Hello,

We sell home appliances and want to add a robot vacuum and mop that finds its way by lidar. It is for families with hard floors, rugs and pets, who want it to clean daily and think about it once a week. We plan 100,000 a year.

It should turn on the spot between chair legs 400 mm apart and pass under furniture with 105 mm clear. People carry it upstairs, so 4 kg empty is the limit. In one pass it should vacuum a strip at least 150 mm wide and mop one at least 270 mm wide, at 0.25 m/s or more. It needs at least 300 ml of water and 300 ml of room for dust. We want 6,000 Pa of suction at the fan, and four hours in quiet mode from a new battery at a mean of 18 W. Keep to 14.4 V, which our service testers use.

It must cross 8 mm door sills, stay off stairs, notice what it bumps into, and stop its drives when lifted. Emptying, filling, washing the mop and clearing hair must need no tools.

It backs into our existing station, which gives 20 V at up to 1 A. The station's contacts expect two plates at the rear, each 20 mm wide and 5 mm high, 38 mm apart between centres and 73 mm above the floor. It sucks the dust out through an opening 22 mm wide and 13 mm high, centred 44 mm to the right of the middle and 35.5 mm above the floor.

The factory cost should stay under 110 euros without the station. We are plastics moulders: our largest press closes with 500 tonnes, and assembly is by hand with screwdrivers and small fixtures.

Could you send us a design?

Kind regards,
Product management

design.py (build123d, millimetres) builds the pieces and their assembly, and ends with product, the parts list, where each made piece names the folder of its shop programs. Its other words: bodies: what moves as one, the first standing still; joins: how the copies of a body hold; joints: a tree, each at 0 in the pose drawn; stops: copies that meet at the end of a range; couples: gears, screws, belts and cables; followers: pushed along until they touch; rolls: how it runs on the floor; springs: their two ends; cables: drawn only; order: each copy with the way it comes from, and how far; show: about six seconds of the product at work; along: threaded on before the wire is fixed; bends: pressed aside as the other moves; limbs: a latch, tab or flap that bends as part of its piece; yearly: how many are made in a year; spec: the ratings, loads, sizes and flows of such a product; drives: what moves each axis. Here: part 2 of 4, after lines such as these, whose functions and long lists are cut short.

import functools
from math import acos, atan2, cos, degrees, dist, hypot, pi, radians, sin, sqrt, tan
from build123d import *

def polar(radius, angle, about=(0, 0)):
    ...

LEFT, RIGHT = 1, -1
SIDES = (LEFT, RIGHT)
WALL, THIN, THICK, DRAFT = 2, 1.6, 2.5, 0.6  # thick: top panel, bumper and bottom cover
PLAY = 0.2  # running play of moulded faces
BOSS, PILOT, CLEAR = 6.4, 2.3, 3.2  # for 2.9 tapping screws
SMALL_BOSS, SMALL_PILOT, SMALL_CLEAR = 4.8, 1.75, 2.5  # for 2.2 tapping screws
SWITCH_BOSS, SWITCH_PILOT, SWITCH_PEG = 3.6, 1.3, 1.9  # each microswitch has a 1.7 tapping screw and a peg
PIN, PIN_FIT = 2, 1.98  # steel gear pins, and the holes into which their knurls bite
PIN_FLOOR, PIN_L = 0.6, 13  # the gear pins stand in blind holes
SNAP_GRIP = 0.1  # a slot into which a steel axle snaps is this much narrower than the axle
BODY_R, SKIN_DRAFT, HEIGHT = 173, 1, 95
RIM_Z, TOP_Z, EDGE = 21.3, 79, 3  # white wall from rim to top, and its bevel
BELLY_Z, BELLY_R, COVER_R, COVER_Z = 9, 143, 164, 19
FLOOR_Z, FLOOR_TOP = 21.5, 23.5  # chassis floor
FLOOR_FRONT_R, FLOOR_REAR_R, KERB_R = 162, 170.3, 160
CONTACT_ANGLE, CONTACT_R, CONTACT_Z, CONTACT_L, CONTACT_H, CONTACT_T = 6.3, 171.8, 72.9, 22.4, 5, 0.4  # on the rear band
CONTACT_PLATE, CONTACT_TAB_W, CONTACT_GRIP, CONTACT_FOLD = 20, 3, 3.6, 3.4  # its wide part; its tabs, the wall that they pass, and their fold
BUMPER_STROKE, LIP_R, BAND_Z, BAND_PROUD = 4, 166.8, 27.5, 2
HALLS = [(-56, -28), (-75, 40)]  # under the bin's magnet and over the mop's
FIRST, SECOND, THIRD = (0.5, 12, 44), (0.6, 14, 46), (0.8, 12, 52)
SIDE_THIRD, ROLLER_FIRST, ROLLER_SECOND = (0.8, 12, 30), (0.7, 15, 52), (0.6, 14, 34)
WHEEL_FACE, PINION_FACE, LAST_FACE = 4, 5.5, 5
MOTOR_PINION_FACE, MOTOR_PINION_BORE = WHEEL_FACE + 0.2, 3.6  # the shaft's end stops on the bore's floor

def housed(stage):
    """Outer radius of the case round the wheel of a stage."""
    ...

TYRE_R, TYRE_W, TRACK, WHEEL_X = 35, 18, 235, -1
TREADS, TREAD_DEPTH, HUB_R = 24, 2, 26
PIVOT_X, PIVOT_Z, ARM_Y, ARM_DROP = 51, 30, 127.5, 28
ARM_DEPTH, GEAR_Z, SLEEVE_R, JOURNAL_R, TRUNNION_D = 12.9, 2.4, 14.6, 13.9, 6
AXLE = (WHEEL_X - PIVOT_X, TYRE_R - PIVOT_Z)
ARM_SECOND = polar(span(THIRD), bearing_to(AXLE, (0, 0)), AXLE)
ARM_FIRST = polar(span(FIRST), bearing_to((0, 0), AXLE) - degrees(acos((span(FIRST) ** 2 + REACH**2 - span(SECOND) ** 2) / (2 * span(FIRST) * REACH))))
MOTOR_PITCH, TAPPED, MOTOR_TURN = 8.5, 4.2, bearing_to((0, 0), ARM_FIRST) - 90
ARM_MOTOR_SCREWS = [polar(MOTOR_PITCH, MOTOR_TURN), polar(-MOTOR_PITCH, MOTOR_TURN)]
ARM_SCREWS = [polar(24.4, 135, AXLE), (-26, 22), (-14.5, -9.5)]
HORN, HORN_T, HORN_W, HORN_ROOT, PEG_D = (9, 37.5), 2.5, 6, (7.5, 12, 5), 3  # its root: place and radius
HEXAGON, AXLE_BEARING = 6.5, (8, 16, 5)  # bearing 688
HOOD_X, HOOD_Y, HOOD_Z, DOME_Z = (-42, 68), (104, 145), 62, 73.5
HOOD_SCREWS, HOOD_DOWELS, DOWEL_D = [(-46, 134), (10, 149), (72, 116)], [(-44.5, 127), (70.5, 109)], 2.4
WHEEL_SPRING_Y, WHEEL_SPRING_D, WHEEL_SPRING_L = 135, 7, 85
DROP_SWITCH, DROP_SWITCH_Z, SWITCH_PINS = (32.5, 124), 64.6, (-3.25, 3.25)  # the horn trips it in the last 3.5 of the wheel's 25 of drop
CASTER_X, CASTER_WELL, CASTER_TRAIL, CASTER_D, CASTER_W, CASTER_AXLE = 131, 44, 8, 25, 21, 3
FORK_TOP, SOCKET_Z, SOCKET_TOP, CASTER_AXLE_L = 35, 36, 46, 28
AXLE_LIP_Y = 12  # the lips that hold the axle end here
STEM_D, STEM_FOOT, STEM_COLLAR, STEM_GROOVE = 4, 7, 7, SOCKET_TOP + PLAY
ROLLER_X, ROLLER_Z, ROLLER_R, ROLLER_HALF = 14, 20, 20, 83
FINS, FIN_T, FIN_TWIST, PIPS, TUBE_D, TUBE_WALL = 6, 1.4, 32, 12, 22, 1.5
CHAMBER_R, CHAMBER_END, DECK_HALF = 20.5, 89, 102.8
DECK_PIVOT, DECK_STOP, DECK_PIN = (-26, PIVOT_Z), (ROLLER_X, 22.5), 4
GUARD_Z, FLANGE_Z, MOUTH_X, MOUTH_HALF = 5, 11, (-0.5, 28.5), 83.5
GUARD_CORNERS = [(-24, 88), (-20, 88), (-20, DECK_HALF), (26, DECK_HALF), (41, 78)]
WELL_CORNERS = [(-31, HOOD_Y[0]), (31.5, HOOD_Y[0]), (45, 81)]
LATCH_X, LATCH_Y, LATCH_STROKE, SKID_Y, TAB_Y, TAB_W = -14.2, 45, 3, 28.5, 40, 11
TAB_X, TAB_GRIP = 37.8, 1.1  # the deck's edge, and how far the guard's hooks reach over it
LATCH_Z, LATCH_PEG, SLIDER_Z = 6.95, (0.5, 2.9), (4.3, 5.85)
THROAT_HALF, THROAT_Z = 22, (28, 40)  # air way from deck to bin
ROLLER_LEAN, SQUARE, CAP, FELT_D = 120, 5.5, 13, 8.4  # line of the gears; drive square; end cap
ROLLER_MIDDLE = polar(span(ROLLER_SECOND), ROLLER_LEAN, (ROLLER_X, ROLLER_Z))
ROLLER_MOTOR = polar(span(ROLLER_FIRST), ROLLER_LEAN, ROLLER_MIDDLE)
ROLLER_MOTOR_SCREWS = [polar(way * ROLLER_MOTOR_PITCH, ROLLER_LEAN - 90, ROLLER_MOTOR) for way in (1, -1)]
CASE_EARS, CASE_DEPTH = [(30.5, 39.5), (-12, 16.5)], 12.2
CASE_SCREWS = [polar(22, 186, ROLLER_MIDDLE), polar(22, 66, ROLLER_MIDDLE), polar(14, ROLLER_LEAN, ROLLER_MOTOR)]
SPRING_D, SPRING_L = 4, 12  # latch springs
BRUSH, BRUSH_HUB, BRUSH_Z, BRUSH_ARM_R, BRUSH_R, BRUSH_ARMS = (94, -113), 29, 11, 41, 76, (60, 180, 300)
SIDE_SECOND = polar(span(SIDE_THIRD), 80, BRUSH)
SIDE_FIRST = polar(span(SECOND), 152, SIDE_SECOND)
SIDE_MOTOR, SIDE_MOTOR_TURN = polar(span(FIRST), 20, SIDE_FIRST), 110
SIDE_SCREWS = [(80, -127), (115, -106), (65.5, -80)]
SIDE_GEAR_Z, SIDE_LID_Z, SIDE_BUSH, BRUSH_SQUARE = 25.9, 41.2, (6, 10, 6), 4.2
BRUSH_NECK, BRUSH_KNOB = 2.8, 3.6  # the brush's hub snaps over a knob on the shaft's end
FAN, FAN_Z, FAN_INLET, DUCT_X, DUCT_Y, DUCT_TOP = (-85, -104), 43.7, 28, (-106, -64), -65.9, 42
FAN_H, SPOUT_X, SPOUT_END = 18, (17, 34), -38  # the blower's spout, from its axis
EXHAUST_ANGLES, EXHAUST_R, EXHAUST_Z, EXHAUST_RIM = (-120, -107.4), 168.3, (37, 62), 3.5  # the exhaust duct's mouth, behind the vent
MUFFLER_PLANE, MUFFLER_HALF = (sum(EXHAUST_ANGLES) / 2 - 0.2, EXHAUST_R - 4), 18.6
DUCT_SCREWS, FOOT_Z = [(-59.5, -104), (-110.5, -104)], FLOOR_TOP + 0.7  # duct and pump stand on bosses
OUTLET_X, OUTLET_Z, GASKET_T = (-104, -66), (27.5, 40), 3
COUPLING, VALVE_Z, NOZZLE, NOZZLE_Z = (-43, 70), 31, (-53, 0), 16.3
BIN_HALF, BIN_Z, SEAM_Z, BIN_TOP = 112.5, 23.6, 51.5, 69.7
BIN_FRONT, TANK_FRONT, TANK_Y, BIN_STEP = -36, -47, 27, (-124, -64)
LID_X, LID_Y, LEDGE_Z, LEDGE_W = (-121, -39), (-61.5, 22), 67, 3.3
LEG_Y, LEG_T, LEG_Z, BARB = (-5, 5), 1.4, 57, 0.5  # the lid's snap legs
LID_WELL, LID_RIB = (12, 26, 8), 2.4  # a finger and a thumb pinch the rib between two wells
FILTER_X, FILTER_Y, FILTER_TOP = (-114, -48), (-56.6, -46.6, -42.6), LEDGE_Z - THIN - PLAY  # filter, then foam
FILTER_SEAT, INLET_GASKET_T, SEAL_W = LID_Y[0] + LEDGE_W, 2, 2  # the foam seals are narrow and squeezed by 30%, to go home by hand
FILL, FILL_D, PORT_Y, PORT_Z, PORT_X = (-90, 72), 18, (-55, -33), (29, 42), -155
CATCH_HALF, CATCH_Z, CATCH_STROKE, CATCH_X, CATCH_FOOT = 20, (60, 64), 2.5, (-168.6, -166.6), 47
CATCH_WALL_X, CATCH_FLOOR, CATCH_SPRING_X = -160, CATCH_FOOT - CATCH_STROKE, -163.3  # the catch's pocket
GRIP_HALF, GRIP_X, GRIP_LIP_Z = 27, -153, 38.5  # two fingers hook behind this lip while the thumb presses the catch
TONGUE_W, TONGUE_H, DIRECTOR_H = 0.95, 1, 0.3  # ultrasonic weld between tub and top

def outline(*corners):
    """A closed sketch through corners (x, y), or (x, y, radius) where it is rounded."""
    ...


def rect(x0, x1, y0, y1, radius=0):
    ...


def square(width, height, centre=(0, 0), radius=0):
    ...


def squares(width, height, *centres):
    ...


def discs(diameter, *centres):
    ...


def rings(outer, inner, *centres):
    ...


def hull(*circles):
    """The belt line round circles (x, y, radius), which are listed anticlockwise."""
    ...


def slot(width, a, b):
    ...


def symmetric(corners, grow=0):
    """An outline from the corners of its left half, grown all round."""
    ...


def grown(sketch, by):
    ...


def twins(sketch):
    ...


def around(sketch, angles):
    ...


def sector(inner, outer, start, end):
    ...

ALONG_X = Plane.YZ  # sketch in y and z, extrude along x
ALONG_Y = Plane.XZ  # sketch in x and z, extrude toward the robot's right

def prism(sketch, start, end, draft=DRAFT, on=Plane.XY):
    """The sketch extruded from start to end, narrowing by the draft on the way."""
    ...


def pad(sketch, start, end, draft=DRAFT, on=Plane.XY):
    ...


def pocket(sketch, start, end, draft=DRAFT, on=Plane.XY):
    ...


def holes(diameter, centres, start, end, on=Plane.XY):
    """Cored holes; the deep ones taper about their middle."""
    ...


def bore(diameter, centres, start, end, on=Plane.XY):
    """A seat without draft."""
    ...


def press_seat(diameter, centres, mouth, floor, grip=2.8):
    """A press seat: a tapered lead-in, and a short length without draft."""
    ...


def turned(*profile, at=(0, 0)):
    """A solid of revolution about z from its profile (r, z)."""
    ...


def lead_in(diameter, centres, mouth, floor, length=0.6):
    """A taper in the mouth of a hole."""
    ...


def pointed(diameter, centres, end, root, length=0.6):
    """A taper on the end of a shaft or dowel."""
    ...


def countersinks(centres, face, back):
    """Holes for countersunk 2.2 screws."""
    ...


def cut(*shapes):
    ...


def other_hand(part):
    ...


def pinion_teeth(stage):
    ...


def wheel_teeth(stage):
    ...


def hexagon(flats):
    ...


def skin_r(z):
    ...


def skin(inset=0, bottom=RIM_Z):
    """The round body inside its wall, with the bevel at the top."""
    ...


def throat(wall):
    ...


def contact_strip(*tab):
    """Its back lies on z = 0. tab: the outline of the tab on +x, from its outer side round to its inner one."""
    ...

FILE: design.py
def make_charging_contact():
    """. It stands proud of the shell; its tabs pass through the wall and are folded over behind it."""
    half, t, tip = CONTACT_L / 2, CONTACT_T, CONTACT_L / 2 - CONTACT_FOLD
    return contact_strip((half, CONTACT_GRIP + t, 2 * t), (tip, CONTACT_GRIP + t), (tip, CONTACT_GRIP), (half - t, CONTACT_GRIP, t))


# Gears


def pinion(stage, shaft):
    with BuildPart() as gear:
        pad(pinion_teeth(stage), 0, MOTOR_PINION_FACE, 0)
        bore(shaft - 0.02, [(0, 0)], 0, MOTOR_PINION_BORE)  # pressed on the knurl of the motor's shaft
        lead_in(shaft, [(0, 0)], 0, MOTOR_PINION_BORE, 0.4)
    return gear.part


def cluster(driven, driving):
    """A wheel with the next stage's pinion on it, running on a steel pin."""
    with BuildPart() as gear:
        pad(wheel_teeth(driven), 0, WHEEL_FACE, 0)
        pad(pinion_teeth(driving), WHEEL_FACE, WHEEL_FACE + PINION_FACE, 0)
        pocket(rings(driven[0] * (driven[2] - 3) - 3.4, 6), 0, 2.2, 2)  # web
        bore(PIN + PLAY, [(0, 0)], 0, WHEEL_FACE + PINION_FACE)
        for mouth in (0, WHEEL_FACE + PINION_FACE):
            lead_in(PIN + PLAY, [(0, 0)], mouth, WHEEL_FACE)
    return gear.part


def make_motor_pinion():
    return pinion(FIRST, 2)


def make_first_gear():
    return cluster(FIRST, SECOND)


def make_second_gear():
    return cluster(SECOND, THIRD)


def make_wheel_gear():
    shaft, _, width = AXLE_BEARING
    with BuildPart() as gear:
        pad(wheel_teeth(THIRD), GEAR_Z, GEAR_Z + LAST_FACE, 0)
        pocket(rings(34, 9.4), GEAR_Z + LAST_FACE, GEAR_Z + 2.2, 2)  # web
        pad(discs(shaft + 2), GEAR_Z, -1)  # shoulder for the inner ring
        pad(discs(shaft + 0.08), -1, -1 - width, 0)  # seat for bearing 688
        pointed(shaft + 0.08, [(0, 0)], -1 - width, -1, 0.5)
        pad(hexagon(HEXAGON), -1 - width, -14)
        chamfer(gear.edges().group_by(Axis.Z)[0], 0.4)
        pad(discs(7), GEAR_Z + LAST_FACE, ARM_DEPTH - 0.3)  # journal in the cover
        chamfer(gear.edges().group_by(Axis.Z)[-1], 0.4)
        pocket(discs(4), ARM_DEPTH, -3)
        holes(PILOT, [(0, 0)], -14, -4.5)
    return gear.part


# Drive wheels


def arm_outline():
    return hull((*AXLE, housed(THIRD)), (*ARM_MOTOR_SCREWS[1], 4.6), (0, 0, 7), (*ARM_MOTOR_SCREWS[0], 4.6), (*ARM_FIRST, housed(FIRST)))


def arm_plate():
    return arm_outline() + discs(SMALL_BOSS + 0.6, ARM_SCREWS[0])


@functools.cache
def make_right_arm():
    _, outer, width = AXLE_BEARING
    inboard = HOOD_Y[0] - ARM_Y
    with BuildPart() as arm:
        pad(arm_plate(), 0, ARM_DEPTH)
        pad(discs(2 * SLEEVE_R), 0, THIN, 0)
        neck = (HORN[0], HOOD_Z - PIVOT_Z)
        pad(hull(HORN_ROOT, (*neck, HORN_W / 2)) + slot(HORN_W, neck, HORN), 0, HORN_T, 0)  # horn for spring and switch
        pad(discs(PEG_D, HORN), HORN_T, ARM_DEPTH)
        pocket(grown(arm_outline(), -THIN + 0.1) - discs(SMALL_BOSS, *ARM_SCREWS[1:]), ARM_DEPTH, THIN)
        pad(discs(5, ARM_FIRST, ARM_SECOND), THIN, GEAR_Z - PLAY, 0)  # thrust faces
        pad(discs(2 * SLEEVE_R), 0, inboard + WALL + 0.3)  # sleeve round the motor, the arm's inner trunnion
        pad(discs(2 * JOURNAL_R), inboard + WALL + 0.3, inboard - 0.5)
        pocket(discs(25.2), inboard - 0.5, 0)
        pad(discs(outer + 4, AXLE), 0, -1 - width)
        bore(outer - 0.08, [AXLE], -1 - width, -1)  # seat for bearing 688
        lead_in(outer - 0.08, [AXLE], -1 - width, -1)
        holes(13.5, [AXLE], -1, THIN)
        holes(6.5, [(0, 0)], 0, THIN)  # centres the motor's boss
        holes(3.3, ARM_MOTOR_SCREWS, 0, THIN)
        holes(PIN_FIT, [ARM_FIRST, ARM_SECOND], GEAR_Z, PIN_FLOOR)
        lead_in(PIN_FIT, [ARM_FIRST, ARM_SECOND], GEAR_Z - PLAY, PIN_FLOOR, 0.3)
        holes(SMALL_PILOT, ARM_SCREWS, ARM_DEPTH, 3)
    return arm.part


def make_left_arm():
    return other_hand(make_right_arm())


@functools.cache
def make_right_arm_cover():
    face = ARM_DEPTH + THIN
    with BuildPart() as cover:
        pad(arm_plate(), ARM_DEPTH, face, 0)
        pad(discs(5, ARM_FIRST, ARM_SECOND), ARM_DEPTH, GEAR_Z + WHEEL_FACE + PINION_FACE + PLAY, 0)
        pad(discs(10.4, AXLE), ARM_DEPTH, GEAR_Z + LAST_FACE + 1)
        pocket(discs(7 + PLAY, AXLE), GEAR_Z + LAST_FACE + 1, ARM_DEPTH)
        pad(discs(TRUNNION_D + 3), face, HOOD_Y[1] - WALL - ARM_Y - 0.3, 0)  # outer trunnion and its thrust face
        pad(discs(TRUNNION_D), face, HOOD_Y[1] - ARM_Y + 0.5, 0)
        pocket(discs(2.8), ARM_DEPTH, face + 2)
        holes(PIN + 0.05, [ARM_FIRST, ARM_SECOND], ARM_DEPTH - 1, PIN_FLOOR + PIN_L + 0.1)
        lead_in(PIN + 0.05, [ARM_FIRST, ARM_SECOND], GEAR_Z + WHEEL_FACE + PINION_FACE + PLAY, face, 0.4)
        countersinks(ARM_SCREWS, face, ARM_DEPTH)
    return cover.part


def make_left_arm_cover():
    return other_hand(make_right_arm_cover())


def make_wheel_hub():
    """Its z runs outboard from the middle of the tyre."""
    half, seat = TYRE_W / 2 - 0.5, ARM_Y - TRACK / 2 - 14.2
    with BuildPart() as hub:
        pad(discs(2 * HUB_R), seat, half)
        pad(discs(2 * HUB_R), seat, -half)
        pocket(rings(2 * HUB_R - 2 * WALL, 11), half, seat)
        pocket(discs(2 * HUB_R - 2 * WALL), -half, seat - WALL)
        pocket(discs(12), half, ARM_Y - TRACK / 2 - 1 - AXLE_BEARING[2], 0)
        pad(rings(24.6, 21.6), seat, half - 0.5)  # hair labyrinth round the arm's boss
        pad(around(rect(11.5, HUB_R - 1, -0.6, 0.6), range(30, 390, 60)), seat, half - 3)  # spokes
        mouth = ARM_Y - TRACK / 2 - 1 - AXLE_BEARING[2]
        pocket(hexagon(HEXAGON + 0.1), mouth, seat)
        pocket(hexagon(HEXAGON + 0.7), mouth, mouth - 0.6, 30)  # lead-in
        holes(CLEAR, [(0, 0)], seat, seat - WALL)
    return hub.part


def make_tyre():
    pitch, sole = 360 / TREADS, TYRE_R - TREAD_DEPTH
    windows = around(outline((27.4, -2.4), (30.6, 0), (27.4, 2.4)), [k * pitch for k in range(TREADS)]) + around(
        outline((28.6, 0), (31.4, -2.3), (31.4, 2.3)), [(k + 0.5) * pitch for k in range(TREADS)],
    )
    with BuildPart() as tyre:
        for way in (1, -1):  # two rows of blocks in line, so that a sill's edge drops into the gaps
            blocks = around(sector(sole - 1, TYRE_R, -0.3 * pitch, 0.3 * pitch), [k * pitch for k in range(TREADS)])
            pad(discs(2 * sole) + blocks, 0, way * TYRE_W / 2)
            pocket(windows, way * TYRE_W / 2, way * 3)
            pocket(discs(2 * HUB_R - 1), way * TYRE_W / 2, 0, 0)
        cut(make_wheel_hub())
    return tyre.part


def hood_outline(inset=0):
    return rect(HOOD_X[0] + inset, HOOD_X[1] - inset, HOOD_Y[0] + inset, HOOD_Y[1] - inset, 3 - inset)


def dome(inset=0):
    """The part of the wheel housing that arches over the tyre."""
    arch = outline(
        (HOOD_X[0] + 8 + inset, HOOD_Z - 8), (32 - inset, HOOD_Z - 8), (22 - inset, DOME_Z - inset, 14 - inset),
        (HOOD_X[0] + 18 + inset, DOME_Z - inset, 14 - inset),
    )
    return prism(arch, -HOOD_Y[0], -HOOD_Y[1], 0, ALONG_Y) & prism(rect(*HOOD_X, HOOD_Y[0] + inset, ARM_Y + 2.3 - inset), PIVOT_Z, DOME_Z)


def horn_stop():
    """Where the horn's rear edge meets the housing's roof when the wheel has dropped."""
    return PIVOT_X + (HORN[0] - HORN_W / 2 - (HOOD_Z - PIVOT_Z) * sin(radians(ARM_DROP))) / cos(radians(ARM_DROP))


@functools.cache
def make_left_wheel_housing():
    post_x, spring_z = PIVOT_X + HORN[0] - PEG_D / 2 - WHEEL_SPRING_L, PIVOT_Z + HORN[1]
    with BuildPart() as hood:
        pad(hood_outline(), PIVOT_Z, HOOD_Z)
        add(dome())
        necks = [square(5, 5, (x + dx, y + dy)) for (x, y), (dx, dy) in zip(HOOD_SCREWS, ((2.5, 0), (0, -2.5), (-2.5, 0)))]
        pad(discs(7.6, *HOOD_SCREWS) + necks + squares(5.6, 9, *HOOD_DOWELS), PIVOT_Z, PIVOT_Z + WALL, 0)  # ears
        pad(discs(DOWEL_D, *HOOD_DOWELS), PIVOT_Z, PIVOT_Z - 2.8, 0)
        pointed(DOWEL_D, HOOD_DOWELS, PIVOT_Z - 2.8, PIVOT_Z)
        pocket(hood_outline(WALL), PIVOT_Z, HOOD_Z - WALL)
        cut(dome(WALL))
        pad(rect(WHEEL_X - 4, WHEEL_X + 4, ARM_Y + 5, ARM_Y + 7), HOOD_Z - WALL, TYRE_R + housed(THIRD) - 0.06, 0)  # the arm bears here
        pocket(rect(horn_stop(), PIVOT_X + HORN[0] + 5, ARM_Y - 0.6, ARM_Y + ARM_DEPTH + 1), HOOD_Z - WALL, HOOD_Z, 0)
        pad(discs(PEG_D + 1, (post_x - PEG_D / 2 - 0.5, WHEEL_SPRING_Y)), HOOD_Z, spring_z + 5)  # the spring's post
        pad(rect(post_x - 10, post_x - 2, WHEEL_SPRING_Y - 0.8, WHEEL_SPRING_Y + 0.8), HOOD_Z, spring_z - 1.5)
        pad(square(3, 12, DROP_SWITCH), HOOD_Z, DROP_SWITCH_Z, 0)
        switch_screw, switch_peg = ((DROP_SWITCH[0], DROP_SWITCH[1] + y) for y in SWITCH_PINS)
        pad(discs(SWITCH_BOSS, switch_screw), HOOD_Z, DROP_SWITCH_Z, 0)
        pad(discs(SWITCH_BOSS, switch_screw), HOOD_Z - WALL, HOOD_Z - 2 * WALL, 0)
        pad(discs(SWITCH_PEG, switch_peg), DROP_SWITCH_Z, DROP_SWITCH_Z + 2.8, 0)
        holes(SWITCH_PILOT, [switch_screw], DROP_SWITCH_Z, DROP_SWITCH_Z - 5.2)
        pad(rect(-30, 30, HOOD_Y[1] - 4.6, HOOD_Y[1] - 3), HOOD_Z, DOME_Z)  # keeps leads off the spring
        holes(CLEAR, HOOD_SCREWS, PIVOT_Z, PIVOT_Z + WALL)
        cut(*saddles(LEFT))
    return hood.part


def make_right_wheel_housing():
    return other_hand(make_left_wheel_housing())


def saddles(side):
    """Bores for the trunnions of arm and deck, half in the chassis and half in the wheel housing."""
    inner, outer = -side * HOOD_Y[0], -side * HOOD_Y[1]
    return [
        prism(discs(2 * JOURNAL_R + 0.3, (PIVOT_X, PIVOT_Z)), inner + side, inner - 4 * side, 0, ALONG_Y),
        prism(discs(TRUNNION_D + 0.3, (PIVOT_X, PIVOT_Z)), outer + 3 * side, outer - side, 0, ALONG_Y),
        prism(discs(5.3, DECK_PIVOT), inner + side, inner - 3 * side, 0, ALONG_Y),
    ]


# Caster


def caster_bowl(inset=0):
    radius, top = CASTER_WELL / 2 - 1.2 - inset, CASTER_D + 2.6
    return turned((0, 5.5 + inset), (radius - 0.3, 5.5 + inset, 13 - inset), (radius, top), (0, top))


def caster_slot(wall=0):
    return rect(-30, CASTER_D / 2 - CASTER_TRAIL + 1 + wall, -CASTER_W / 2 - 0.5 - wall, CASTER_W / 2 + 0.5 + wall, 5 + wall)


def make_caster_fork():
    top, axle = CASTER_D + 2.6, (-CASTER_TRAIL, CASTER_D / 2)
    with BuildPart() as fork:
        add(caster_bowl())
        cut(caster_bowl(THIN) - prism(caster_slot(THIN), 0, top) - prism(rect(axle[0] - 3.2, axle[0] + 3.2, -25, 25), 0, axle[1] + 3.2))
        pad(discs(2 * STEM_D), top - 1, FORK_TOP)
        pocket(caster_slot(), 0, top - THIN)
        # the axle snaps in from below past short lips, so that the roller is pulled out to clear it of hair
        axle_slot = square(CASTER_AXLE + PLAY, CASTER_AXLE_L + 2 * PLAY, (axle[0], 0))
        pocket(axle_slot - square(2 * CASTER_AXLE, 2 * AXLE_LIP_Y, (axle[0], 0)), axle[1], 0, -1)
        pocket(square(CASTER_AXLE - SNAP_GRIP, CASTER_AXLE_L, (axle[0], 0)), axle[1], 0, -1)
        bore(CASTER_AXLE, [axle], -CASTER_AXLE_L / 2 - PLAY, CASTER_AXLE_L / 2 + PLAY, ALONG_Y)
        bore(STEM_D - 0.1, [(0, 0)], FORK_TOP, top - 0.2)
        lead_in(STEM_D - 0.1, [(0, 0)], FORK_TOP, top)
    return fork.part


def make_caster_roller():
    half, radius = CASTER_W / 2, CASTER_D / 2
    with BuildPart() as roller:
        with BuildSketch(Plane.XZ):
            with BuildLine():
                ThreePointArc((radius - 2.6, -half), (radius, 0), (radius - 2.6, half))
                Polyline((radius - 2.6, half), (0, half), (0, -half), (radius - 2.6, -half))
            make_face()
        revolve(axis=Axis.Z)
        for way in (1, -1):
            pocket(rings(2 * radius - 8.4, CASTER_AXLE + 3.8), way * half, way * 1, 1)
            pocket(discs(CASTER_AXLE + PLAY + 0.2), way * half, 0)
    return roller.part


def make_caster_stem():
    """Its foot is knurled, and pressed into the fork."""
    r, foot, groove = STEM_D / 2, FORK_TOP - STEM_FOOT, STEM_GROOVE
    with BuildPart() as stem:
        add(turned(
            (0, foot), (r - 0.3, foot), (r, foot + 0.5), (r, FORK_TOP), (STEM_COLLAR / 2, FORK_TOP, 0.2), (STEM_COLLAR / 2, SOCKET_Z, 0.2),
            (r, SOCKET_Z), (r, groove), (1.6, groove), (1.6, groove + 0.65), (r, groove + 0.65), (r, groove + 2.2), (r - 0.3, groove + 2.6),
            (0, groove + 2.6),
        ))
    return stem.part


# Brush deck but for guard and roller


def chamber(wall=0):
    """Section of the roller's chamber in x and z."""
    r, lean = CHAMBER_R + wall, 0.15
    left, right = polar(r, 178, (ROLLER_X, ROLLER_Z)), polar(r, 2, (ROLLER_X, ROLLER_Z))
    foot = [(left[0] - lean, FLANGE_Z), (right[0] + lean, FLANGE_Z)]
    return Sketch([Face(Wire(
        [Edge.make_three_point_arc(right, (ROLLER_X, ROLLER_Z + r), left), Edge.make_line(left, foot[0]), Edge.make_line(*foot), Edge.make_line(foot[1], right)]
    ))])


def cap_tunnel(wall=0):
    return rect(ROLLER_X - CAP / 2 - 0.3 - wall, ROLLER_X + CAP / 2 + 0.3 + wall, 2 - DECK_HALF - wall / 2, 1 - CHAMBER_END + 3 * (not wall))


def case_notch():
    """The gear case's bearing boss enters the chamber here."""
    foot, top = FLANGE_Z - 1, ROLLER_Z + 11.3
    arch = outline((ROLLER_X - 11.6, foot), (ROLLER_X + 11.6, foot), (ROLLER_X + 11.3, top, 11.2), (ROLLER_X - 11.3, top, 11.2))
    return prism(arch, 3 - CHAMBER_END, -CHAMBER_END - 1, 0, ALONG_Y)


def deck_slots():
    return twins(
        rect(LATCH_X - 2.3, LATCH_X + 2.3, LATCH_Y - LATCH_STROKE - 2.9, LATCH_Y + 3.7) + rect(TAB_X, 42, TAB_Y - TAB_W / 2 - PLAY, TAB_Y + TAB_W / 2 + PLAY)
    )


def cheek_room():
    return prism(rect(-50, 50, -200, 2.3 - DECK_HALF), FLANGE_Z, 40)


def make_brush_deck():
    flange = grown(symmetric(GUARD_CORNERS), -0.5) & rect(-30, 50, -DECK_HALF, CHAMBER_END)
    flange -= rect(-30, ROLLER_X - CHAMBER_R - 1, -THROAT_HALF - 4, THROAT_HALF + 4)
    inner = lambda wall: prism(rect(-40, 60, -CHAMBER_END - wall, CHAMBER_END - WALL + wall), FLANGE_Z, 50, DRAFT * (not wall))
    with BuildPart() as deck:
        pad(flange, FLANGE_Z, FLANGE_Z + WALL, 0)
        add(prism(chamber(WALL), -CHAMBER_END, CHAMBER_END + 3, 0, ALONG_Y) & prism(rect(-40, 60, -CHAMBER_END - WALL, CHAMBER_END + 5), FLANGE_Z, 50))
        pad(throat(WALL), ROLLER_X, DECK_PIVOT[0] - 1, on=ALONG_X)  # throat to the bin
        pad(cap_tunnel(WALL), FLANGE_Z, ROLLER_Z + CAP / 2 + PLAY + WALL)
        cheek = outline(
            (-19.5, FLANGE_Z), (24.5, FLANGE_Z), (24, 29), (DECK_PIVOT[0] - 4.2, DECK_PIVOT[1] + 4.6, 4), (DECK_PIVOT[0] - 4.4, DECK_PIVOT[1] - 3.4),
        )
        add(prism(cheek, DECK_HALF - 3, DECK_HALF, 0, ALONG_Y) & cheek_room())
        pad(discs(5, DECK_PIVOT) + discs(DECK_PIN, DECK_STOP), DECK_HALF, HOOD_Y[0] + WALL + 0.5, on=ALONG_Y)  # trunnion and stop pin
        for x, z in CASE_EARS:
            foot = FLANGE_Z if x < 0 else ROLLER_Z + 8
            ear = outline((x - 4.2, foot), (x + 4.2, foot), (x + 3.9, z + 3.2, 3.1), (x - 3.9, z + 3.2, 3.1))
            add(prism(ear, -CHAMBER_END, 10 - CHAMBER_END, 0, ALONG_Y) & prism(rect(-50, 50, CHAMBER_END - 9.5, CHAMBER_END + 5), FLANGE_Z, 50))
        cut(prism(chamber(), -CHAMBER_END, CHAMBER_END + 1, 0, ALONG_Y) & inner(0))
        pocket(throat(0), DECK_PIVOT[0] - 2, ROLLER_X - 1, on=ALONG_X)
        pocket(cap_tunnel(), FLANGE_Z, ROLLER_Z + CAP / 2 + PLAY)
        cut(case_notch())
        pocket(deck_slots(), FLANGE_Z, FLANGE_Z + WALL, 0)
        holes(PILOT, CASE_EARS, -CHAMBER_END, 8.5 - CHAMBER_END, ALONG_Y)
    return deck.part


def flipped(*points):
    """Places in x and z, as the left side's pieces see them: x forward, y down, z outboard."""
    return [(x, -z) for x, z in points]


def case_outline():
    roller, middle, motor = flipped((ROLLER_X, ROLLER_Z), ROLLER_MIDDLE, ROLLER_MOTOR)
    return hull((*roller, housed(ROLLER_SECOND)), (*middle, housed(ROLLER_FIRST)), (*motor, 13), (*middle, housed(ROLLER_FIRST)))

def case_plate():
    return case_outline() + discs(SMALL_BOSS + 0.6, *flipped(*CASE_SCREWS))


def make_roller_gear_case():
    roller, middle, motor = flipped((ROLLER_X, ROLLER_Z), ROLLER_MIDDLE, ROLLER_MOTOR)
    with BuildPart() as case:
        pad(case_plate(), 0, CASE_DEPTH, 0.8)
        for ear in flipped(*CASE_EARS):
            pad(slot(7, ear, middle), 0, WALL, 2)
        pad(discs(22.2, roller), 0, -4)
        pocket(grown(case_outline(), 0.1 - THIN) - discs(SMALL_BOSS - 0.2, *flipped(*CASE_SCREWS)), CASE_DEPTH, WALL, 1)
        pad(discs(5, middle), WALL, GEAR_Z - PLAY, 0)
        press_seat(18.9, [roller], WALL, WALL - 5)  # seat for bearing 6800
        holes(14, [roller], -4, WALL - 5)
        holes(10.1, [motor], 0, WALL)  # centres the motor's boss
        holes(2.8, flipped(*ROLLER_MOTOR_SCREWS), 0, WALL)
        holes(CLEAR, flipped(*CASE_EARS), 0, WALL)
        holes(PIN_FIT, [middle], GEAR_Z, PIN_FLOOR)
        lead_in(PIN_FIT, [middle], GEAR_Z - PLAY, PIN_FLOOR, 0.3)
        holes(SMALL_PILOT, flipped(*CASE_SCREWS), CASE_DEPTH, 3)
    return case.part


def make_roller_gear_cover():
    middle, motor, pivot, stop = flipped(ROLLER_MIDDLE, ROLLER_MOTOR, DECK_PIVOT, DECK_STOP)
    face = CASE_DEPTH + THIN
    with BuildPart() as cover:
        pad(case_plate() + hull((*pivot, 4.2), (*middle, 13)), CASE_DEPTH, face, 0)
        pad(discs(5, pivot) + discs(DECK_PIN, stop), face, HOOD_Y[0] + WALL + 0.5 - CHAMBER_END)  # trunnion and stop pin
        pad(discs(3, *flipped(polar(-8, ROLLER_LEAN, (ROLLER_X, ROLLER_Z)))), CASE_DEPTH, GEAR_Z + LAST_FACE + 0.3)  # keeps the roller's gear in its bearing
        pad(discs(5, middle), face, face + 0.6, 0)
        holes(PIN + 0.05, [middle], CASE_DEPTH, PIN_FLOOR + PIN_L + 0.1)
        lead_in(PIN + 0.05, [middle], CASE_DEPTH, face, 0.4)
        bore(14, [motor], CASE_DEPTH, CASE_DEPTH + 0.6)  # room for a long motor shaft
        countersinks(flipped(*CASE_SCREWS), face, CASE_DEPTH)
    return cover.part


def make_roller_pinion():
    return pinion(ROLLER_FIRST, 2.3)


def make_roller_middle_gear():
    return cluster(ROLLER_FIRST, ROLLER_SECOND)


def make_roller_gear():
    with BuildPart() as gear:
        pad(wheel_teeth(ROLLER_SECOND), GEAR_Z + 0.1, GEAR_Z + LAST_FACE, 0)
        pad(discs(12), GEAR_Z + 0.1, WALL, 0)
        pad(discs(10.08), WALL, -4, 0)  # seat for bearing 6800
        pointed(10.08, [(0, 0)], -4, WALL)
        pocket(square(SQUARE + 0.3, SQUARE + 0.3), -4, GEAR_Z)
        pocket(discs(12), GEAR_Z + LAST_FACE, GEAR_Z + 2.4, 2)
    return gear.part


def make_roller_tube():
    """The roller's pieces lie along z, which points to the robot's left."""
    with BuildPart() as tube:
        pad(rings(TUBE_D, TUBE_D - 2 * TUBE_WALL), -ROLLER_HALF, ROLLER_HALF, 0)
    return tube.part


def make_roller_fins():
    sleeve, length = TUBE_D / 2 + 1.4, ROLLER_HALF - 0.5
    fin = outline((sleeve - 0.7, -FIN_T / 2 - 0.3), (ROLLER_R, -FIN_T / 2 + 0.2), (ROLLER_R, FIN_T / 2 - 0.2), (sleeve - 0.7, FIN_T / 2 + 0.3)).face()
    half = Solid.extrude_linear_with_rotation(fin, (0, 0, 0), (0, 0, length), FIN_TWIST)
    pip = prism(discs(1, (ROLLER_R - 2, 0)), 0, 1.1, 0, ALONG_Y)
    half += [Pos(Z=part * length) * Rot(Z=part * FIN_TWIST) * pip for part in ((2 * k + 1) / PIPS for k in range(PIPS // 2))]
    with BuildPart() as fins:
        pad(rings(2 * sleeve, TUBE_D), -ROLLER_HALF, ROLLER_HALF, 0)
        vee = half + half.mirror(Plane.XY)
        add([vee.rotate(Axis.Z, 360 * (k + 0.5) / FINS - FIN_TWIST / 2) for k in range(FINS)])
    return fins.part


def roller_plug():
    bore_d = TUBE_D - 2 * TUBE_WALL
    pad(discs(TUBE_D + 2), 0, 1.4, 0)
    pad(discs(FELT_D), 1.4, 1.9, 0)
    pad(discs(bore_d + 0.1), 0, -8)
    pocket(rings(bore_d - 3.2, 7.4), -8, -0.4)


def make_roller_drive_end():
    with BuildPart() as end:
        roller_plug()
        pad(square(SQUARE, SQUARE), 1.4, 6.2)
        chamfer(end.edges().group_by(Axis.Z)[-1], 0.5)
        pocket(discs(3.4), -8, 4)
    return end.part


def make_roller_idle_end():
    with BuildPart() as end:
        roller_plug()
        pad(discs(6), 1.4, 3)
        bore(3.96, [(0, 0)], 3, -4)
        lead_in(3.96, [(0, 0)], 3, -4, 0.4)
        holes(3, [(0, 0)], -8, -4)
    return end.part


def make_roller_cap():
    with BuildPart() as cap:
        pad(square(CAP, CAP, radius=1.5), 0, 10)
        bore(8.92, [(0, 0)], 0, 5)  # seat for bearing 684
        lead_in(8.92, [(0, 0)], 0, 5)
        pocket(discs(7), 5, 8.2)
    return cap.part


def make_felt_ring():
    with BuildPart() as ring:
        pad(rings(16, FELT_D), 0, 0.5, 0)
    return ring.part


def guard_body(inset=0):
    """The guard's tray, whose nose ramps up to the belly."""
    nose = GUARD_CORNERS[-1][0]
    side = outline(
        (-30, GUARD_Z + inset), (MOUTH_X[1] + 1 - inset / 6, GUARD_Z + inset, 8), (nose + 3, BELLY_Z + 1 + inset), (nose + 3, FLANGE_Z + 3),
        (-30, FLANGE_Z + 3),
    )
    return prism(side, -110, 110, 0, ALONG_Y) & prism(symmetric(GUARD_CORNERS, -inset), FLANGE_Z, 0)


def latch_recesses(wall=0):
    return twins(rect(LATCH_X - 3.8 - wall, LATCH_X + 3.8 + wall, LATCH_Y - 6.5 - wall, LATCH_Y + 16.5 + wall))


def latch_channels(wall=0):
    return twins(rect(LATCH_X - 2.2 - wall, LATCH_X + 2.2 + wall, LATCH_Y - SPRING_L - wall, LATCH_Y + 3.7 + wall))


def latch_slots():
    return twins(rect(LATCH_X - 1.4, LATCH_X + 1.4, LATCH_Y + LATCH_PEG[0] - LATCH_STROKE, LATCH_Y + LATCH_PEG[1]))


def tab_windows():
    """The cores for the hooks' undersides pass here"""
    return prism(twins(rect(TAB_X - 2, TAB_X + 0.35, TAB_Y - TAB_W / 2 - 0.1, TAB_Y + TAB_W / 2 + 0.1)), GUARD_Z, FLANGE_Z + WALL + 0.05)


def guard_mouth():
    lips = outline(
        (MOUTH_X[0], GUARD_Z - 1), (MOUTH_X[1], GUARD_Z - 1), (MOUTH_X[1], GUARD_Z + 0.6), (MOUTH_X[1] + 5, FLANGE_Z + 0.1),
        (MOUTH_X[0] - 5.5, FLANGE_Z + 0.1), (MOUTH_X[0], GUARD_Z + 0.5),
    )
    return prism(lips, -MOUTH_HALF - 1, MOUTH_HALF + 1, 0, ALONG_Y) & prism(rect(-20, 50, -MOUTH_HALF, MOUTH_HALF), GUARD_Z - 1, FLANGE_Z + 1, -DRAFT)


def case_relief():
    return prism(rect(-3, 27, CHAMBER_END - 1, DECK_HALF + 1), FLANGE_Z, GUARD_Z + WALL)


def make_brush_guard():
    floor, cap_z = GUARD_Z + WALL, ROLLER_Z - CAP / 2
    with BuildPart() as guard:
        add(guard_body())
        skid = outline((MOUTH_X[1] - 1, GUARD_Z - 0.3), (MOUTH_X[1] + 6, GUARD_Z - 0.3, 5), (TAB_X + 0.5, GUARD_Z + 3.6), (MOUTH_X[1] - 1, GUARD_Z + 1))
        for side in SIDES:
            pad(skid, side * SKID_Y - TAB_W / 2, side * SKID_Y + TAB_W / 2, 0, ALONG_Y)
        cut(guard_body(WALL))
        cut(case_relief())
        pad(rect(ROLLER_X - CHAMBER_R - WALL, ROLLER_X - CHAMBER_R, -CHAMBER_END, MOUTH_HALF + 3), floor - 1, FLANGE_Z)
        pad(latch_recesses(0.8), floor - 1, floor + 0.5)  # keeps the floor's thickness over the sliders
        pad(latch_channels(THIN), floor - 1, FLANGE_Z)
        pad(rect(ROLLER_X - 5, ROLLER_X + 5, -93, -91), floor - 1, cap_z - 0.05)  # carries the roller's cap
        pad(rect(ROLLER_X - 5, ROLLER_X + 5, -97.2, -95.2), floor - 1, ROLLER_Z + 2)  # and keeps it home
        cut(guard_mouth())
        pocket(latch_channels(), FLANGE_Z + 0.1, LATCH_Z - 0.05)
        pocket(latch_slots(), floor, GUARD_Z, 0)
        pocket(latch_recesses(), GUARD_Z, SLIDER_Z[1] + 0.05, 0)
        pocket(twins(rect(-11, 12, 87, 91)) + twins(rect(-9, 10, 94, 97.5)) & rect(-12, 13, -200, 200), GUARD_Z, GUARD_Z + 0.6, 0)  # wear pads' outlines
        pocket(rect(MOUTH_X[0] - 6, MOUTH_X[0] + 1, -MOUTH_HALF, MOUTH_HALF), GUARD_Z, GUARD_Z + 0.3, 0)  # seat for the scraper
        hook = outline(
            (TAB_X + PLAY, BELLY_Z + 0.2), (TAB_X + WALL, BELLY_Z + 0.2), (TAB_X + 1.9, FLANGE_Z + 4.1), (TAB_X - TAB_GRIP + 0.2, FLANGE_Z + 4.1),
            (TAB_X - TAB_GRIP, FLANGE_Z + WALL + 0.05), (TAB_X + 0.25, FLANGE_Z + WALL + 0.05),
        )
        for side in SIDES:
            add(prism(hook, -side * TAB_Y - TAB_W / 2, -side * TAB_Y + TAB_W / 2, 0, ALONG_Y) & prism(
                rect(30, 45, side * TAB_Y - TAB_W / 2 + 0.05, side * TAB_Y + TAB_W / 2 - 0.05), BELLY_Z, 20,
            ))
        cut(tab_windows())
    return guard.part


SCRAPER = [(-5.8, 0.3), (-5.8, -0.7), (-3, -0.9), (0.6, -GUARD_Z), (1.3, 0.7 - GUARD_Z), (-1, -0.4), (-1, 0.3)]  # its section, from the rear edge of the mouth to the floor


def make_scraper():
    with BuildPart() as scraper:
        pad(outline(*SCRAPER), PLAY - MOUTH_HALF, MOUTH_HALF - PLAY, 0)
    return scraper.part


def make_guard_latch():
    """. x runs outboard from its back, y is the height."""
    catch = FLANGE_Z + WALL + 0.05
    with BuildPart() as latch:
        for way in (1, -1):
            pad(outline((0, LATCH_Z), (3.5, LATCH_Z), (3.5, catch), (6, catch), (6, catch + 0.6), (3.6, catch + 2.4), (0, catch + 2.4)), 0, way * 2, 0)
        pad(rect(*LATCH_PEG, SLIDER_Z[0], LATCH_Z), -1.2, 1.2, 0)  # peg for the slider
        pad(discs(2.8, (LATCH_Z + SPRING_D / 2, 0)), 0, -2.8, 0, ALONG_X)  # and for the spring
    return latch.part


def make_latch_slider():
    with BuildPart() as slider:
        pad(rect(-3.5, 6, -3.6, 3.6, 1), *SLIDER_Z, 0)
        pocket(rect(-2.4, -1.4, -2.8, 2.8) + rect(4, 5, -2.8, 2.8), SLIDER_Z[0], SLIDER_Z[0] + 0.5, 0)  # thumb grip
        pocket(rect(LATCH_PEG[0] - 0.02, LATCH_PEG[1] + 0.02, -1.22, 1.22), *SLIDER_Z, 0)  # the latch's peg is welded in
    return slider.part


def make_bellows():
    """Sleeve on the deck's throat, grommet in the chassis and seat for the bin's gasket, along z."""
    wall = WELL_CORNERS[0][0]
    with BuildPart() as bellows:
        pad(throat(WALL + 1.25), wall - WALL, DECK_PIVOT[0] + 2.5, 0)
        pad(throat(WALL + 2.3), wall - WALL, wall - WALL - 1.8, 0)
        pad(throat(WALL + 2), wall, wall + 1.2, 0)
        pocket(throat(WALL - 0.7), DECK_PIVOT[0] + 2.5, wall - WALL + 0.4, 0)
        pocket(throat(0), BIN_FRONT - 1, wall, 0)
    return bellows.part


# Side brush


def side_case_outline():
    return hull((*BRUSH, housed(SIDE_THIRD)), (*SIDE_SECOND, housed(SECOND)), (*SIDE_MOTOR, 13.5), (*SIDE_FIRST, housed(FIRST)))


def side_plate():
    return side_case_outline() + [slot(7.4, ear, SIDE_SECOND) for ear in SIDE_SCREWS]


def side_motor_screws():
    return [polar(r, SIDE_MOTOR_TURN, SIDE_MOTOR) for r in (MOTOR_PITCH, -MOTOR_PITCH)]


def make_side_gear_case():
    floor = FLOOR_TOP + THIN
    with BuildPart() as case:
        pad(side_case_outline(), SIDE_LID_Z - WALL, FLOOR_TOP)
        pad(side_plate(), SIDE_LID_Z - WALL, SIDE_LID_Z, 0)
        pad(discs(SIDE_BUSH[1] + 3.4, BRUSH), FLOOR_TOP, SIDE_GEAR_Z - PLAY - SIDE_BUSH[2])
        pocket(grown(side_case_outline(), 0.1 - THIN), SIDE_LID_Z, floor)
        pad(discs(5, SIDE_SECOND), floor, SIDE_GEAR_Z - PLAY, 0)
        pad(discs(4.6, SIDE_FIRST), floor, SIDE_GEAR_Z + LAST_FACE - PLAY)
        press_seat(SIDE_BUSH[1] - 0.1, [BRUSH], floor, SIDE_GEAR_Z - PLAY - SIDE_BUSH[2])
        bore(PIN_FIT, [SIDE_SECOND], SIDE_GEAR_Z, FLOOR_TOP + PIN_FLOOR)
        lead_in(PIN_FIT, [SIDE_SECOND], SIDE_GEAR_Z - PLAY, FLOOR_TOP, 0.3)
        press_seat(PIN_FIT, [SIDE_FIRST], SIDE_GEAR_Z + LAST_FACE, SIDE_GEAR_Z + 0.9)
        holes(CLEAR, SIDE_SCREWS, SIDE_LID_Z - WALL, SIDE_LID_Z)
    return case.part


def make_side_gear_lid():
    top, stack = SIDE_LID_Z + THIN, SIDE_GEAR_Z + WHEEL_FACE + PINION_FACE + PLAY
    with BuildPart() as lid:
        pad(side_plate(), SIDE_LID_Z, top, 0)
        pad(discs(4.6, SIDE_SECOND), SIDE_LID_Z, stack)
        pad(discs(5, SIDE_FIRST), SIDE_LID_Z, stack + LAST_FACE, 0)
        pad(discs(6.6, BRUSH), SIDE_LID_Z, stack + 0.4)
        pocket(discs(3.9, BRUSH), stack + 0.4, SIDE_LID_Z)
        holes(PIN + 0.1, [SIDE_SECOND], stack, SIDE_LID_Z - 1)
        lead_in(PIN + 0.1, [SIDE_SECOND], stack, top, 0.4)
        holes(PIN + 0.05, [SIDE_FIRST], SIDE_LID_Z - 1, top)
        lead_in(PIN + 0.05, [SIDE_FIRST], stack + LAST_FACE, top, 0.4)
        holes(6.5, [SIDE_MOTOR], SIDE_LID_Z, top)
        holes(2.8, side_motor_screws(), SIDE_LID_Z, top)
        holes(CLEAR, SIDE_SCREWS, SIDE_LID_Z, top)
    return lid.part


def make_side_brush_gear():
    shoulder = BRUSH_Z + 7.8
    with BuildPart() as gear:
        pad(wheel_teeth(SIDE_THIRD), SIDE_GEAR_Z, SIDE_GEAR_Z + LAST_FACE, 0)
        pocket(rings(16.6, 6.4), SIDE_GEAR_Z + LAST_FACE, SIDE_GEAR_Z + 2.2, 2)
        pad(discs(3.8), SIDE_GEAR_Z + LAST_FACE, SIDE_LID_Z - PLAY)
        pad(discs(SIDE_BUSH[0] - 0.1), SIDE_GEAR_Z, shoulder, 0)
        pad(square(BRUSH_SQUARE, BRUSH_SQUARE, radius=0.5), shoulder, BRUSH_Z + 3.8)
        seat, neck, knob = BRUSH_Z + 2, BRUSH_NECK / 2, BRUSH_KNOB / 2
        add(turned(
            (0, seat - 1.6), (1, seat - 1.6), (knob, seat - 0.7), (knob, seat + neck - knob), (neck, seat), (neck, seat + 2), (0, seat + 2),
        ))  # slides in the mould form the neck
    return gear.part


def curved_strip(points, thickness):
    """A strip whose lower edge is the arc through three points (x, z)."""
    upper = [(x, z + thickness) for x, z in points]
    face = Face(Wire(
        [Edge.make_three_point_arc(*points), Edge.make_line(points[2], upper[2]), Edge.make_three_point_arc(*upper[::-1]), Edge.make_line(upper[0], points[0])]
    ))
    return Sketch([face])


@functools.cache
def make_bristle_tuft():
    """Free, the bristles run straight on down from their arm, past the floor line."""
    with BuildPart() as tuft:
        pad(curved_strip([(BRUSH_ARM_R - 3, 5.4), (BRUSH_ARM_R + 14, 1.4), (BRUSH_R, 0.1)], 1.5), -1.7, 1.7, 0, ALONG_Y)
    return tuft.part


def brush_arm(thickness=3.6):
    return curved_strip([(BRUSH_HUB / 2 - 5, BRUSH_Z), (BRUSH_HUB / 2 + 12, BRUSH_Z - 2.6), (BRUSH_ARM_R, 3.2)], thickness)


def make_side_brush():
    radius, top = BRUSH_HUB / 2, BRUSH_Z + 7.8
    with BuildPart() as brush:
        add(turned((0, BRUSH_Z), (radius, BRUSH_Z, 5), (radius, top), (0, top)))
        add([prism(brush_arm(), -2.8, 2.8, 0, ALONG_Y).rotate(Axis.Z, angle) for angle in BRUSH_ARMS])
        pocket(rings(BRUSH_HUB - 4, 9), top, BRUSH_Z + 3.4, 3)
        pocket(square(BRUSH_SQUARE + 0.1, BRUSH_SQUARE + 0.1), top, BRUSH_Z + 3.6)
        pocket(discs(7.5), BRUSH_Z, BRUSH_Z + 2)
        holes(BRUSH_NECK + PLAY, [(0, 0)], BRUSH_Z + 2, BRUSH_Z + 3.6)  # snaps over the shaft's knob
        cut(*[make_bristle_tuft().rotate(Axis.Z, angle) for angle in BRUSH_ARMS])
    return brush.part


# Fan duct


def duct_outline(inset=0):
    return outline(
        (DUCT_X[0] + inset, DUCT_Y - inset), (DUCT_X[0] + inset, FAN[1] - 21 + inset, 20 - inset),
        (DUCT_X[1] - inset, FAN[1] - 21 + inset, 20 - inset), (DUCT_X[1] - inset, DUCT_Y - inset),
    )


def outlet(grow=0):
    return rect(OUTLET_X[0] + 0.5 - grow, OUTLET_X[1] - 0.5 + grow, OUTLET_Z[0] - grow, OUTLET_Z[1] - 0.5 + grow, 1.5 + grow)


def make_fan_duct():
    with BuildPart() as duct:
        pad(duct_outline() & rect(-200, 0, -200, DUCT_Y - 1), FOOT_Z, DUCT_TOP)
        pad(rect(DUCT_X[0] - 2, DUCT_X[1] + 2, DUCT_Y - WALL, DUCT_Y), FOOT_Z, DUCT_TOP + 1.5)  # carries the gasket
        pad(slot(7.6, *DUCT_SCREWS), FOOT_Z, FOOT_Z + WALL, 0)
        pocket(duct_outline(WALL), FOOT_Z, DUCT_TOP - WALL)
        holes(FAN_INLET, [FAN], DUCT_TOP - WALL, DUCT_TOP)
        holes(SMALL_CLEAR, DUCT_SCREWS, FOOT_Z, FOOT_Z + WALL)
        pocket(outlet(), -DUCT_Y - 1, -DUCT_Y + WALL + 0.5, 0, ALONG_Y)
    return duct.part


def make_duct_gasket():
    with BuildPart() as gasket:
        pad(outlet(SEAL_W + 0.5) - outlet(), 0, GASKET_T, 0)
    return gasket.part


def make_duct_pad():
    """It seals the duct's open underside to the chassis."""
    with BuildPart() as foam:
        pad(duct_outline(-1) & rect(-200, 0, -200, DUCT_Y - PLAY), 0, 1, 0)
    return foam.part


def make_fan_seal():
    with BuildPart() as seal:
        pad(rings(FAN_INLET + 10, FAN_INLET), 0, 2, 0)
    return seal.part


def spout(wall=0):
    """Section of the blower's spout in x and z."""
    return rect(FAN[0] + SPOUT_X[0] - wall, FAN[0] + SPOUT_X[1] + wall, FAN_Z - wall, FAN_Z + FAN_H + wall)


def exhaust_section(wall=0):
    """Section of the exhaust duct's box in x and z."""
    rear, front = (polar(EXHAUST_R, angle)[0] for angle in EXHAUST_ANGLES)
    return rect(rear - wall, front + wall, EXHAUST_Z[0] - wall, EXHAUST_Z[1] + wall)


def exhaust_room():
    return prism(exhaust_section(), THIN - FAN[1] - SPOUT_END, BODY_R, -DRAFT, ALONG_Y)


def make_exhaust_duct():
    """It leads all the blower's air to the vent on the right."""
    end = -FAN[1] - SPOUT_END
    with BuildPart() as duct:
        add(prism(exhaust_section(THIN), end, BODY_R, -DRAFT, ALONG_Y) & prism(discs(2 * EXHAUST_R), 0, HEIGHT, 0))
        add(prism(exhaust_section(EXHAUST_RIM), 0, BODY_R, 0, ALONG_Y) & prism(rings(2 * EXHAUST_R, 2 * (EXHAUST_R - THIN)), 0, HEIGHT, 0))  # flange
        pad(spout(THIN), end, end - 9, on=ALONG_Y)  # sleeve on the spout
        cut(exhaust_room())
        pocket(spout(0.05), end, end - 9, -DRAFT, ALONG_Y)
        pocket(spout(-1.5), end, end + THIN, 0, ALONG_Y)
    return duct.part


def make_exhaust_gasket():
    """It lies on the duct's flange and seals to the shell, round the vent's slots."""
    (start, end), rim = EXHAUST_ANGLES, degrees(EXHAUST_RIM / EXHAUST_R)
    with BuildPart() as gasket:
        pad(sector(EXHAUST_R, EXHAUST_R + GASKET_T, start - rim, end + rim), EXHAUST_Z[0] - EXHAUST_RIM, EXHAUST_Z[1] + EXHAUST_RIM, 0)
        pocket(sector(EXHAUST_R - 1, BODY_R, start, end), *EXHAUST_Z, 0)
    return gasket.part


def make_muffler():
    """Open-cell foam across the exhaust duct's mouth."""
    with BuildPart() as foam:
        pad(rect(-MUFFLER_HALF, MUFFLER_HALF, EXHAUST_Z[0] - 0.3, EXHAUST_Z[1] + 0.3), 0, GASKET_T, 0)
    return foam.part


def make_battery_pad():
    with BuildPart() as foam:
        pad(square(26, 80, radius=2), 0, 2, 0)
    return foam.part


# Dust and water bin


def bin_corners(inset=0):
    plan = outline(
        (BIN_FRONT - 6, BIN_STEP[1]), (BIN_FRONT, BIN_STEP[1] + 2),  # leads in over the duct's gasket
        (BIN_FRONT, TANK_Y + WALL), (TANK_FRONT, TANK_Y + WALL),
        (TANK_FRONT, BIN_HALF - 3.5), (TANK_FRONT - 8, BIN_HALF),  # leads into the shell's opening
        (-180, BIN_HALF), (-180, -BIN_HALF), (BIN_STEP[0], -BIN_HALF), BIN_STEP,
    )
    return grown(plan, -inset) if inset else plan


def bin_plan(inset=0):
    return bin_corners(inset) & discs(2 * (skin_r(SEAM_Z) - inset))


def bin_rooms():
    """Dust chamber with the filter's guides, water tank, and the catch's pocket."""
    inside, stop, back = bin_plan(WALL), FILTER_Y[1] + 0.3, FILTER_Y[2] + 0.3
    dust = (inside & rect(-200, 0, -200, TANK_Y)) - rect(-200, CATCH_WALL_X + WALL, -CATCH_HALF - 5, TANK_Y + 1)
    for end, way in zip(FILTER_X, (-1, 1)):
        guide = [  # from the filter's end: its outer face, then the stops for foam, frame and gasket
            (1.9, BIN_STEP[1]), (1.9, stop + 1.5), (-0.5, stop + 1.5), (-0.5, back + 1.5), (-5, back + 1.5), (-5, back), (-2, back), (-2, stop),
            (0.3, stop), (0.3, FILTER_SEAT), (-2.4, FILTER_SEAT), (-2.4, FILTER_SEAT - 1.5), (0.3, FILTER_SEAT - 1.5), (0.3, BIN_STEP[1]),
        ]
        dust -= outline(*[(end + way * x, y) for x, y in guide])
    catch = (inside & rect(-200, CATCH_WALL_X, -CATCH_HALF - 3, TANK_Y)) - twins(rect(CATCH_X[1] + PLAY, CATCH_WALL_X + 1, 16, 17.6))
    return dust + (inside & rect(-200, 0, TANK_Y + WALL, 200)) + catch


def weld_seam(near, far):
    """A band on the walls round tank and dust chamber, between those distances from their insides."""
    x, y, tank = CATCH_WALL_X + WALL, -CATCH_HALF - 5, TANK_Y + WALL
    partition = rect(-200, TANK_FRONT - WALL + far, tank - far, tank - near)
    round_catch = outline((-200, y + near), (x - near, y + near), (x - near, tank - near), (x - far, tank - near), (x - far, y + far), (-200, y + far))
    return bin_plan(WALL - far) - (bin_plan(WALL - near) - partition - round_catch)


def port_recess(wall=0):
    return rect(PORT_Y[0] - 4 - wall, PORT_Y[1] + 4 + wall, BIN_Z + WALL + 0.5 - wall, PORT_Z[1] + 6 + wall)


def catch_window():
    return prism(rect(-180, -168, -CATCH_HALF - 0.4, CATCH_HALF + 0.4), SEAM_Z, CATCH_Z[1])


def make_bin_tub():
    floor = BIN_Z + WALL
    with BuildPart() as tub:
        add(prism(bin_corners(), SEAM_Z, RIM_Z + 0.2) & skin())
        pocket(discs(2 * FLOOR_REAR_R + 1), RIM_Z, BIN_Z, 0)
        housing = prism(rect(-180, PORT_X + WALL, PORT_Y[0] - 4 - WALL, PORT_Y[1] + 4 + WALL), BIN_Z, PORT_Z[1] + 6 + WALL)
        housing += prism(rect(-180, GRIP_X + WALL + 0.2, -GRIP_HALF - WALL - 1, TANK_Y + 1), BIN_Z, CATCH_FLOOR)
        cut(prism(bin_rooms(), SEAM_Z, floor) - housing)
        well = rect(-180, GRIP_X, -GRIP_HALF, GRIP_HALF)
        pocket(well, RIM_Z, GRIP_LIP_Z)
        cut(prism(well, RIM_Z, CATCH_FLOOR - WALL) & prism(discs(2 * (skin_r(GRIP_LIP_Z) - WALL)), GRIP_LIP_Z - 1, SEAM_Z))
        # the tongue carries an energy director, which melts into the floor of the top's groove
        window = rect(-180, CATCH_WALL_X, -CATCH_HALF - 3, CATCH_HALF + 3)
        pad(weld_seam(0, TONGUE_W) - window, SEAM_Z, SEAM_Z + TONGUE_H, 0)
        pad(weld_seam(0.25, TONGUE_W - 0.25) - window, SEAM_Z + TONGUE_H, SEAM_Z + TONGUE_H + DIRECTOR_H, 30)
        pad(discs(2.8, (CATCH_SPRING_X, 0)), CATCH_FLOOR, CATCH_FLOOR + 2.5)  # for the catch's spring
        pad(rect(*FILTER_X, FILTER_SEAT - 1.3, FILTER_SEAT + PLAY), floor, OUTLET_Z[0] + 0.3)  # sill for the filter's gasket
        pad(discs(8.6, HALLS[0]), floor, floor + 3)
        bore(6.1, [HALLS[0]], floor + 3, floor)
        pocket(throat(0), BIN_FRONT + 1, BIN_FRONT - 3, 0, ALONG_X)
        holes(7, [(COUPLING[1], VALVE_Z)], TANK_FRONT + 0.2, TANK_FRONT - 2.6, ALONG_X)
        pocket(outlet(), -BIN_STEP[1] + 1, -BIN_STEP[1] - 3, 0, ALONG_Y)
        pocket(port_recess(), -172, PORT_X, on=ALONG_X)  # emptying port
        pocket(rect(*PORT_Y, *PORT_Z, 2), PORT_X - 1, PORT_X + 3, 0, ALONG_X)
    return tub.part


def lid_outline(inset=0):
    return rect(LID_X[0] + inset, LID_X[1] - inset, LID_Y[0] + inset, LID_Y[1] - inset, max(3 - inset, 0.5))


def lid_legs():
    """The two edges of the lid's opening at which it catches, and the way each barb points."""
    return [(LID_X[0] + LEDGE_W, -1), (LID_X[1] - LEDGE_W, 1)]


def make_bin_top():
    roof = BIN_TOP - WALL
    with BuildPart() as top:
        pad(bin_plan(), SEAM_Z, BIN_TOP, SKIN_DRAFT)
        fillet([edge for edge in top.edges().group_by(Axis.Z)[-1] if abs(edge.center().Y) > BIN_HALF - 1], 2.4)
        seats = prism(rect(LID_X[0] - THIN, 0, BIN_STEP[1] - 1, LID_Y[1] + THIN), BIN_TOP, LEDGE_Z - THIN, 0)  # for lid and plug
        seats += prism(discs(FILL_D + 11, FILL), BIN_TOP, roof - WALL, 0)
        cut(prism(bin_rooms(), SEAM_Z, roof, SKIN_DRAFT) - seats)
        pocket(weld_seam(-0.05, TONGUE_W + 0.1), SEAM_Z, SEAM_Z + TONGUE_H, 0)
        pocket(lid_outline(), BIN_TOP, LEDGE_Z, 0)
        pocket(lid_outline(LEDGE_W), LEDGE_Z, LEDGE_Z - THIN, 0)
        pad(rect(*FILTER_X, FILTER_SEAT - WALL, FILTER_SEAT), LEDGE_Z - THIN, FILTER_TOP - 2.5)  # lintel for the filter's gasket
        for x, way in lid_legs():  # the lid's legs catch under these
            pad(rect(*sorted((x, x + way * 1.4)), LEG_Y[0] - 1, LEG_Y[1] + 1), LEDGE_Z - THIN, LEG_Z, 0.3)
        holes(FILL_D + 7, [FILL], BIN_TOP, roof)
        holes(FILL_D, [FILL], roof, roof - WALL)
        cut(catch_window())
        pocket(rect(CATCH_X[0] - 1.5, CATCH_X[1] + PLAY, -5.1, 5.1), roof - 1, BIN_TOP, 0)
    return top.part


def make_bin_lid():
    under = BIN_TOP - WALL
    with BuildPart() as lid:
        pad(lid_outline(0.3), under, BIN_TOP, 0)
        rim = lid_outline(LEDGE_W + 0.1) - lid_outline(LEDGE_W + 1.5) - rect(-200, 0, LEG_Y[0] - 1.5, LEG_Y[1] + 1.5)
        pad(rim & rect(-200, 0, FILTER_Y[2] + 3, 200), under, LEDGE_Z - 3.5)  # plugs into the bin's opening
        leg = [(-0.1, under), (-0.1 - LEG_T, under), (-LEG_T, LEG_Z - 2.6), (-0.3, LEG_Z - 2.6), (BARB, LEG_Z - 1), (BARB, LEG_Z - 0.6), (-0.1, LEG_Z + 0.1)]
        for edge, way in lid_legs():  # a ramp of 40 degrees holds each barb against the gasket, and lets go at a pull of 13 N
            section = outline(*[(edge + way * x, z) for x, z in leg])
            add(prism(section, -LEG_Y[1], -LEG_Y[0], 0, ALONG_Y) & prism(rect(-200, 0, *LEG_Y), under, LEG_Z - 3))
        pad(square(40, 1.4, (sum(FILTER_X) / 2, FILTER_Y[1] - 5)), under, FILTER_TOP + PLAY, 0)  # keeps the filter down
        middle, (width, length, depth) = sum(LID_X) / 2, LID_WELL
        pad(square(2 * (width + THIN) + LID_RIB, length + 2 * THIN, (middle, 0), 2 + THIN), under, BIN_TOP - depth - THIN)
        for way in (1, -1):
            pocket(square(width, length, (middle + way * (width + LID_RIB) / 2, 0), 2), BIN_TOP, BIN_TOP - depth)
    return lid.part


def make_lid_gasket():
    with BuildPart() as gasket:
        pad(lid_outline(LEDGE_W - SEAL_W) - lid_outline(LEDGE_W), 0, 1, 0)
    return gasket.part


def make_inlet_gasket():
    with BuildPart() as gasket:
        pad(throat(SEAL_W) - throat(0), 0, INLET_GASKET_T, 0)
    return gasket.part


def make_filter_gasket():
    frame = rect(*FILTER_X, BIN_Z + WALL, FILTER_TOP)
    with BuildPart() as gasket:
        pad(frame - grown(frame, -SEAL_W), 0, 2, 0)
    return gasket.part


def make_bin_catch():
    """z runs rearward from its plate's front face, y is the height."""
    plate, reach = CATCH_X[1] - CATCH_X[0], BODY_R + BAND_PROUD + CATCH_X[1]
    sweep = prism(discs(2 * (BODY_R + BAND_PROUD), (0, CATCH_X[1])), -CATCH_Z[1] - 1, -CATCH_Z[0] + 1, 0, ALONG_Y)
    with BuildPart() as catch:
        pad(rect(-CATCH_HALF - 2.5, CATCH_HALF + 2.5, CATCH_FOOT, CATCH_Z[1] + 1, 1), 0, plate, 0)
        barb = outline((0, CATCH_Z[1]), (plate + 1.3, CATCH_Z[1] + 0.3), (plate + 1.3, BIN_TOP + 1.8), (plate + 0.4, BIN_TOP + 1.8), (0, BIN_TOP - 0.2))
        pad(barb, -4.8, 4.8, 0, Plane((0, 0, 0), x_dir=(0, 0, 1), z_dir=(-1, 0, 0)))  # passes between the contacts' backings
        add(prism(rect(-CATCH_HALF, CATCH_HALF, *CATCH_Z, 1), plate, reach + 1) & sweep)  # thumb ledge
        # a hood over the spring; it slides on the pocket's front wall and keeps the catch from cocking
        seat, half = CATCH_FLOOR + SPRING_L, SPRING_D / 2 + 0.3
        hood = rect(-half - 1.4, half + 1.4, CATCH_FOOT + 1, seat + THIN) - rect(-half, half, CATCH_FOOT, seat)
        pad(hood, 0, CATCH_X[1] - CATCH_WALL_X + 0.3)
    return catch.part
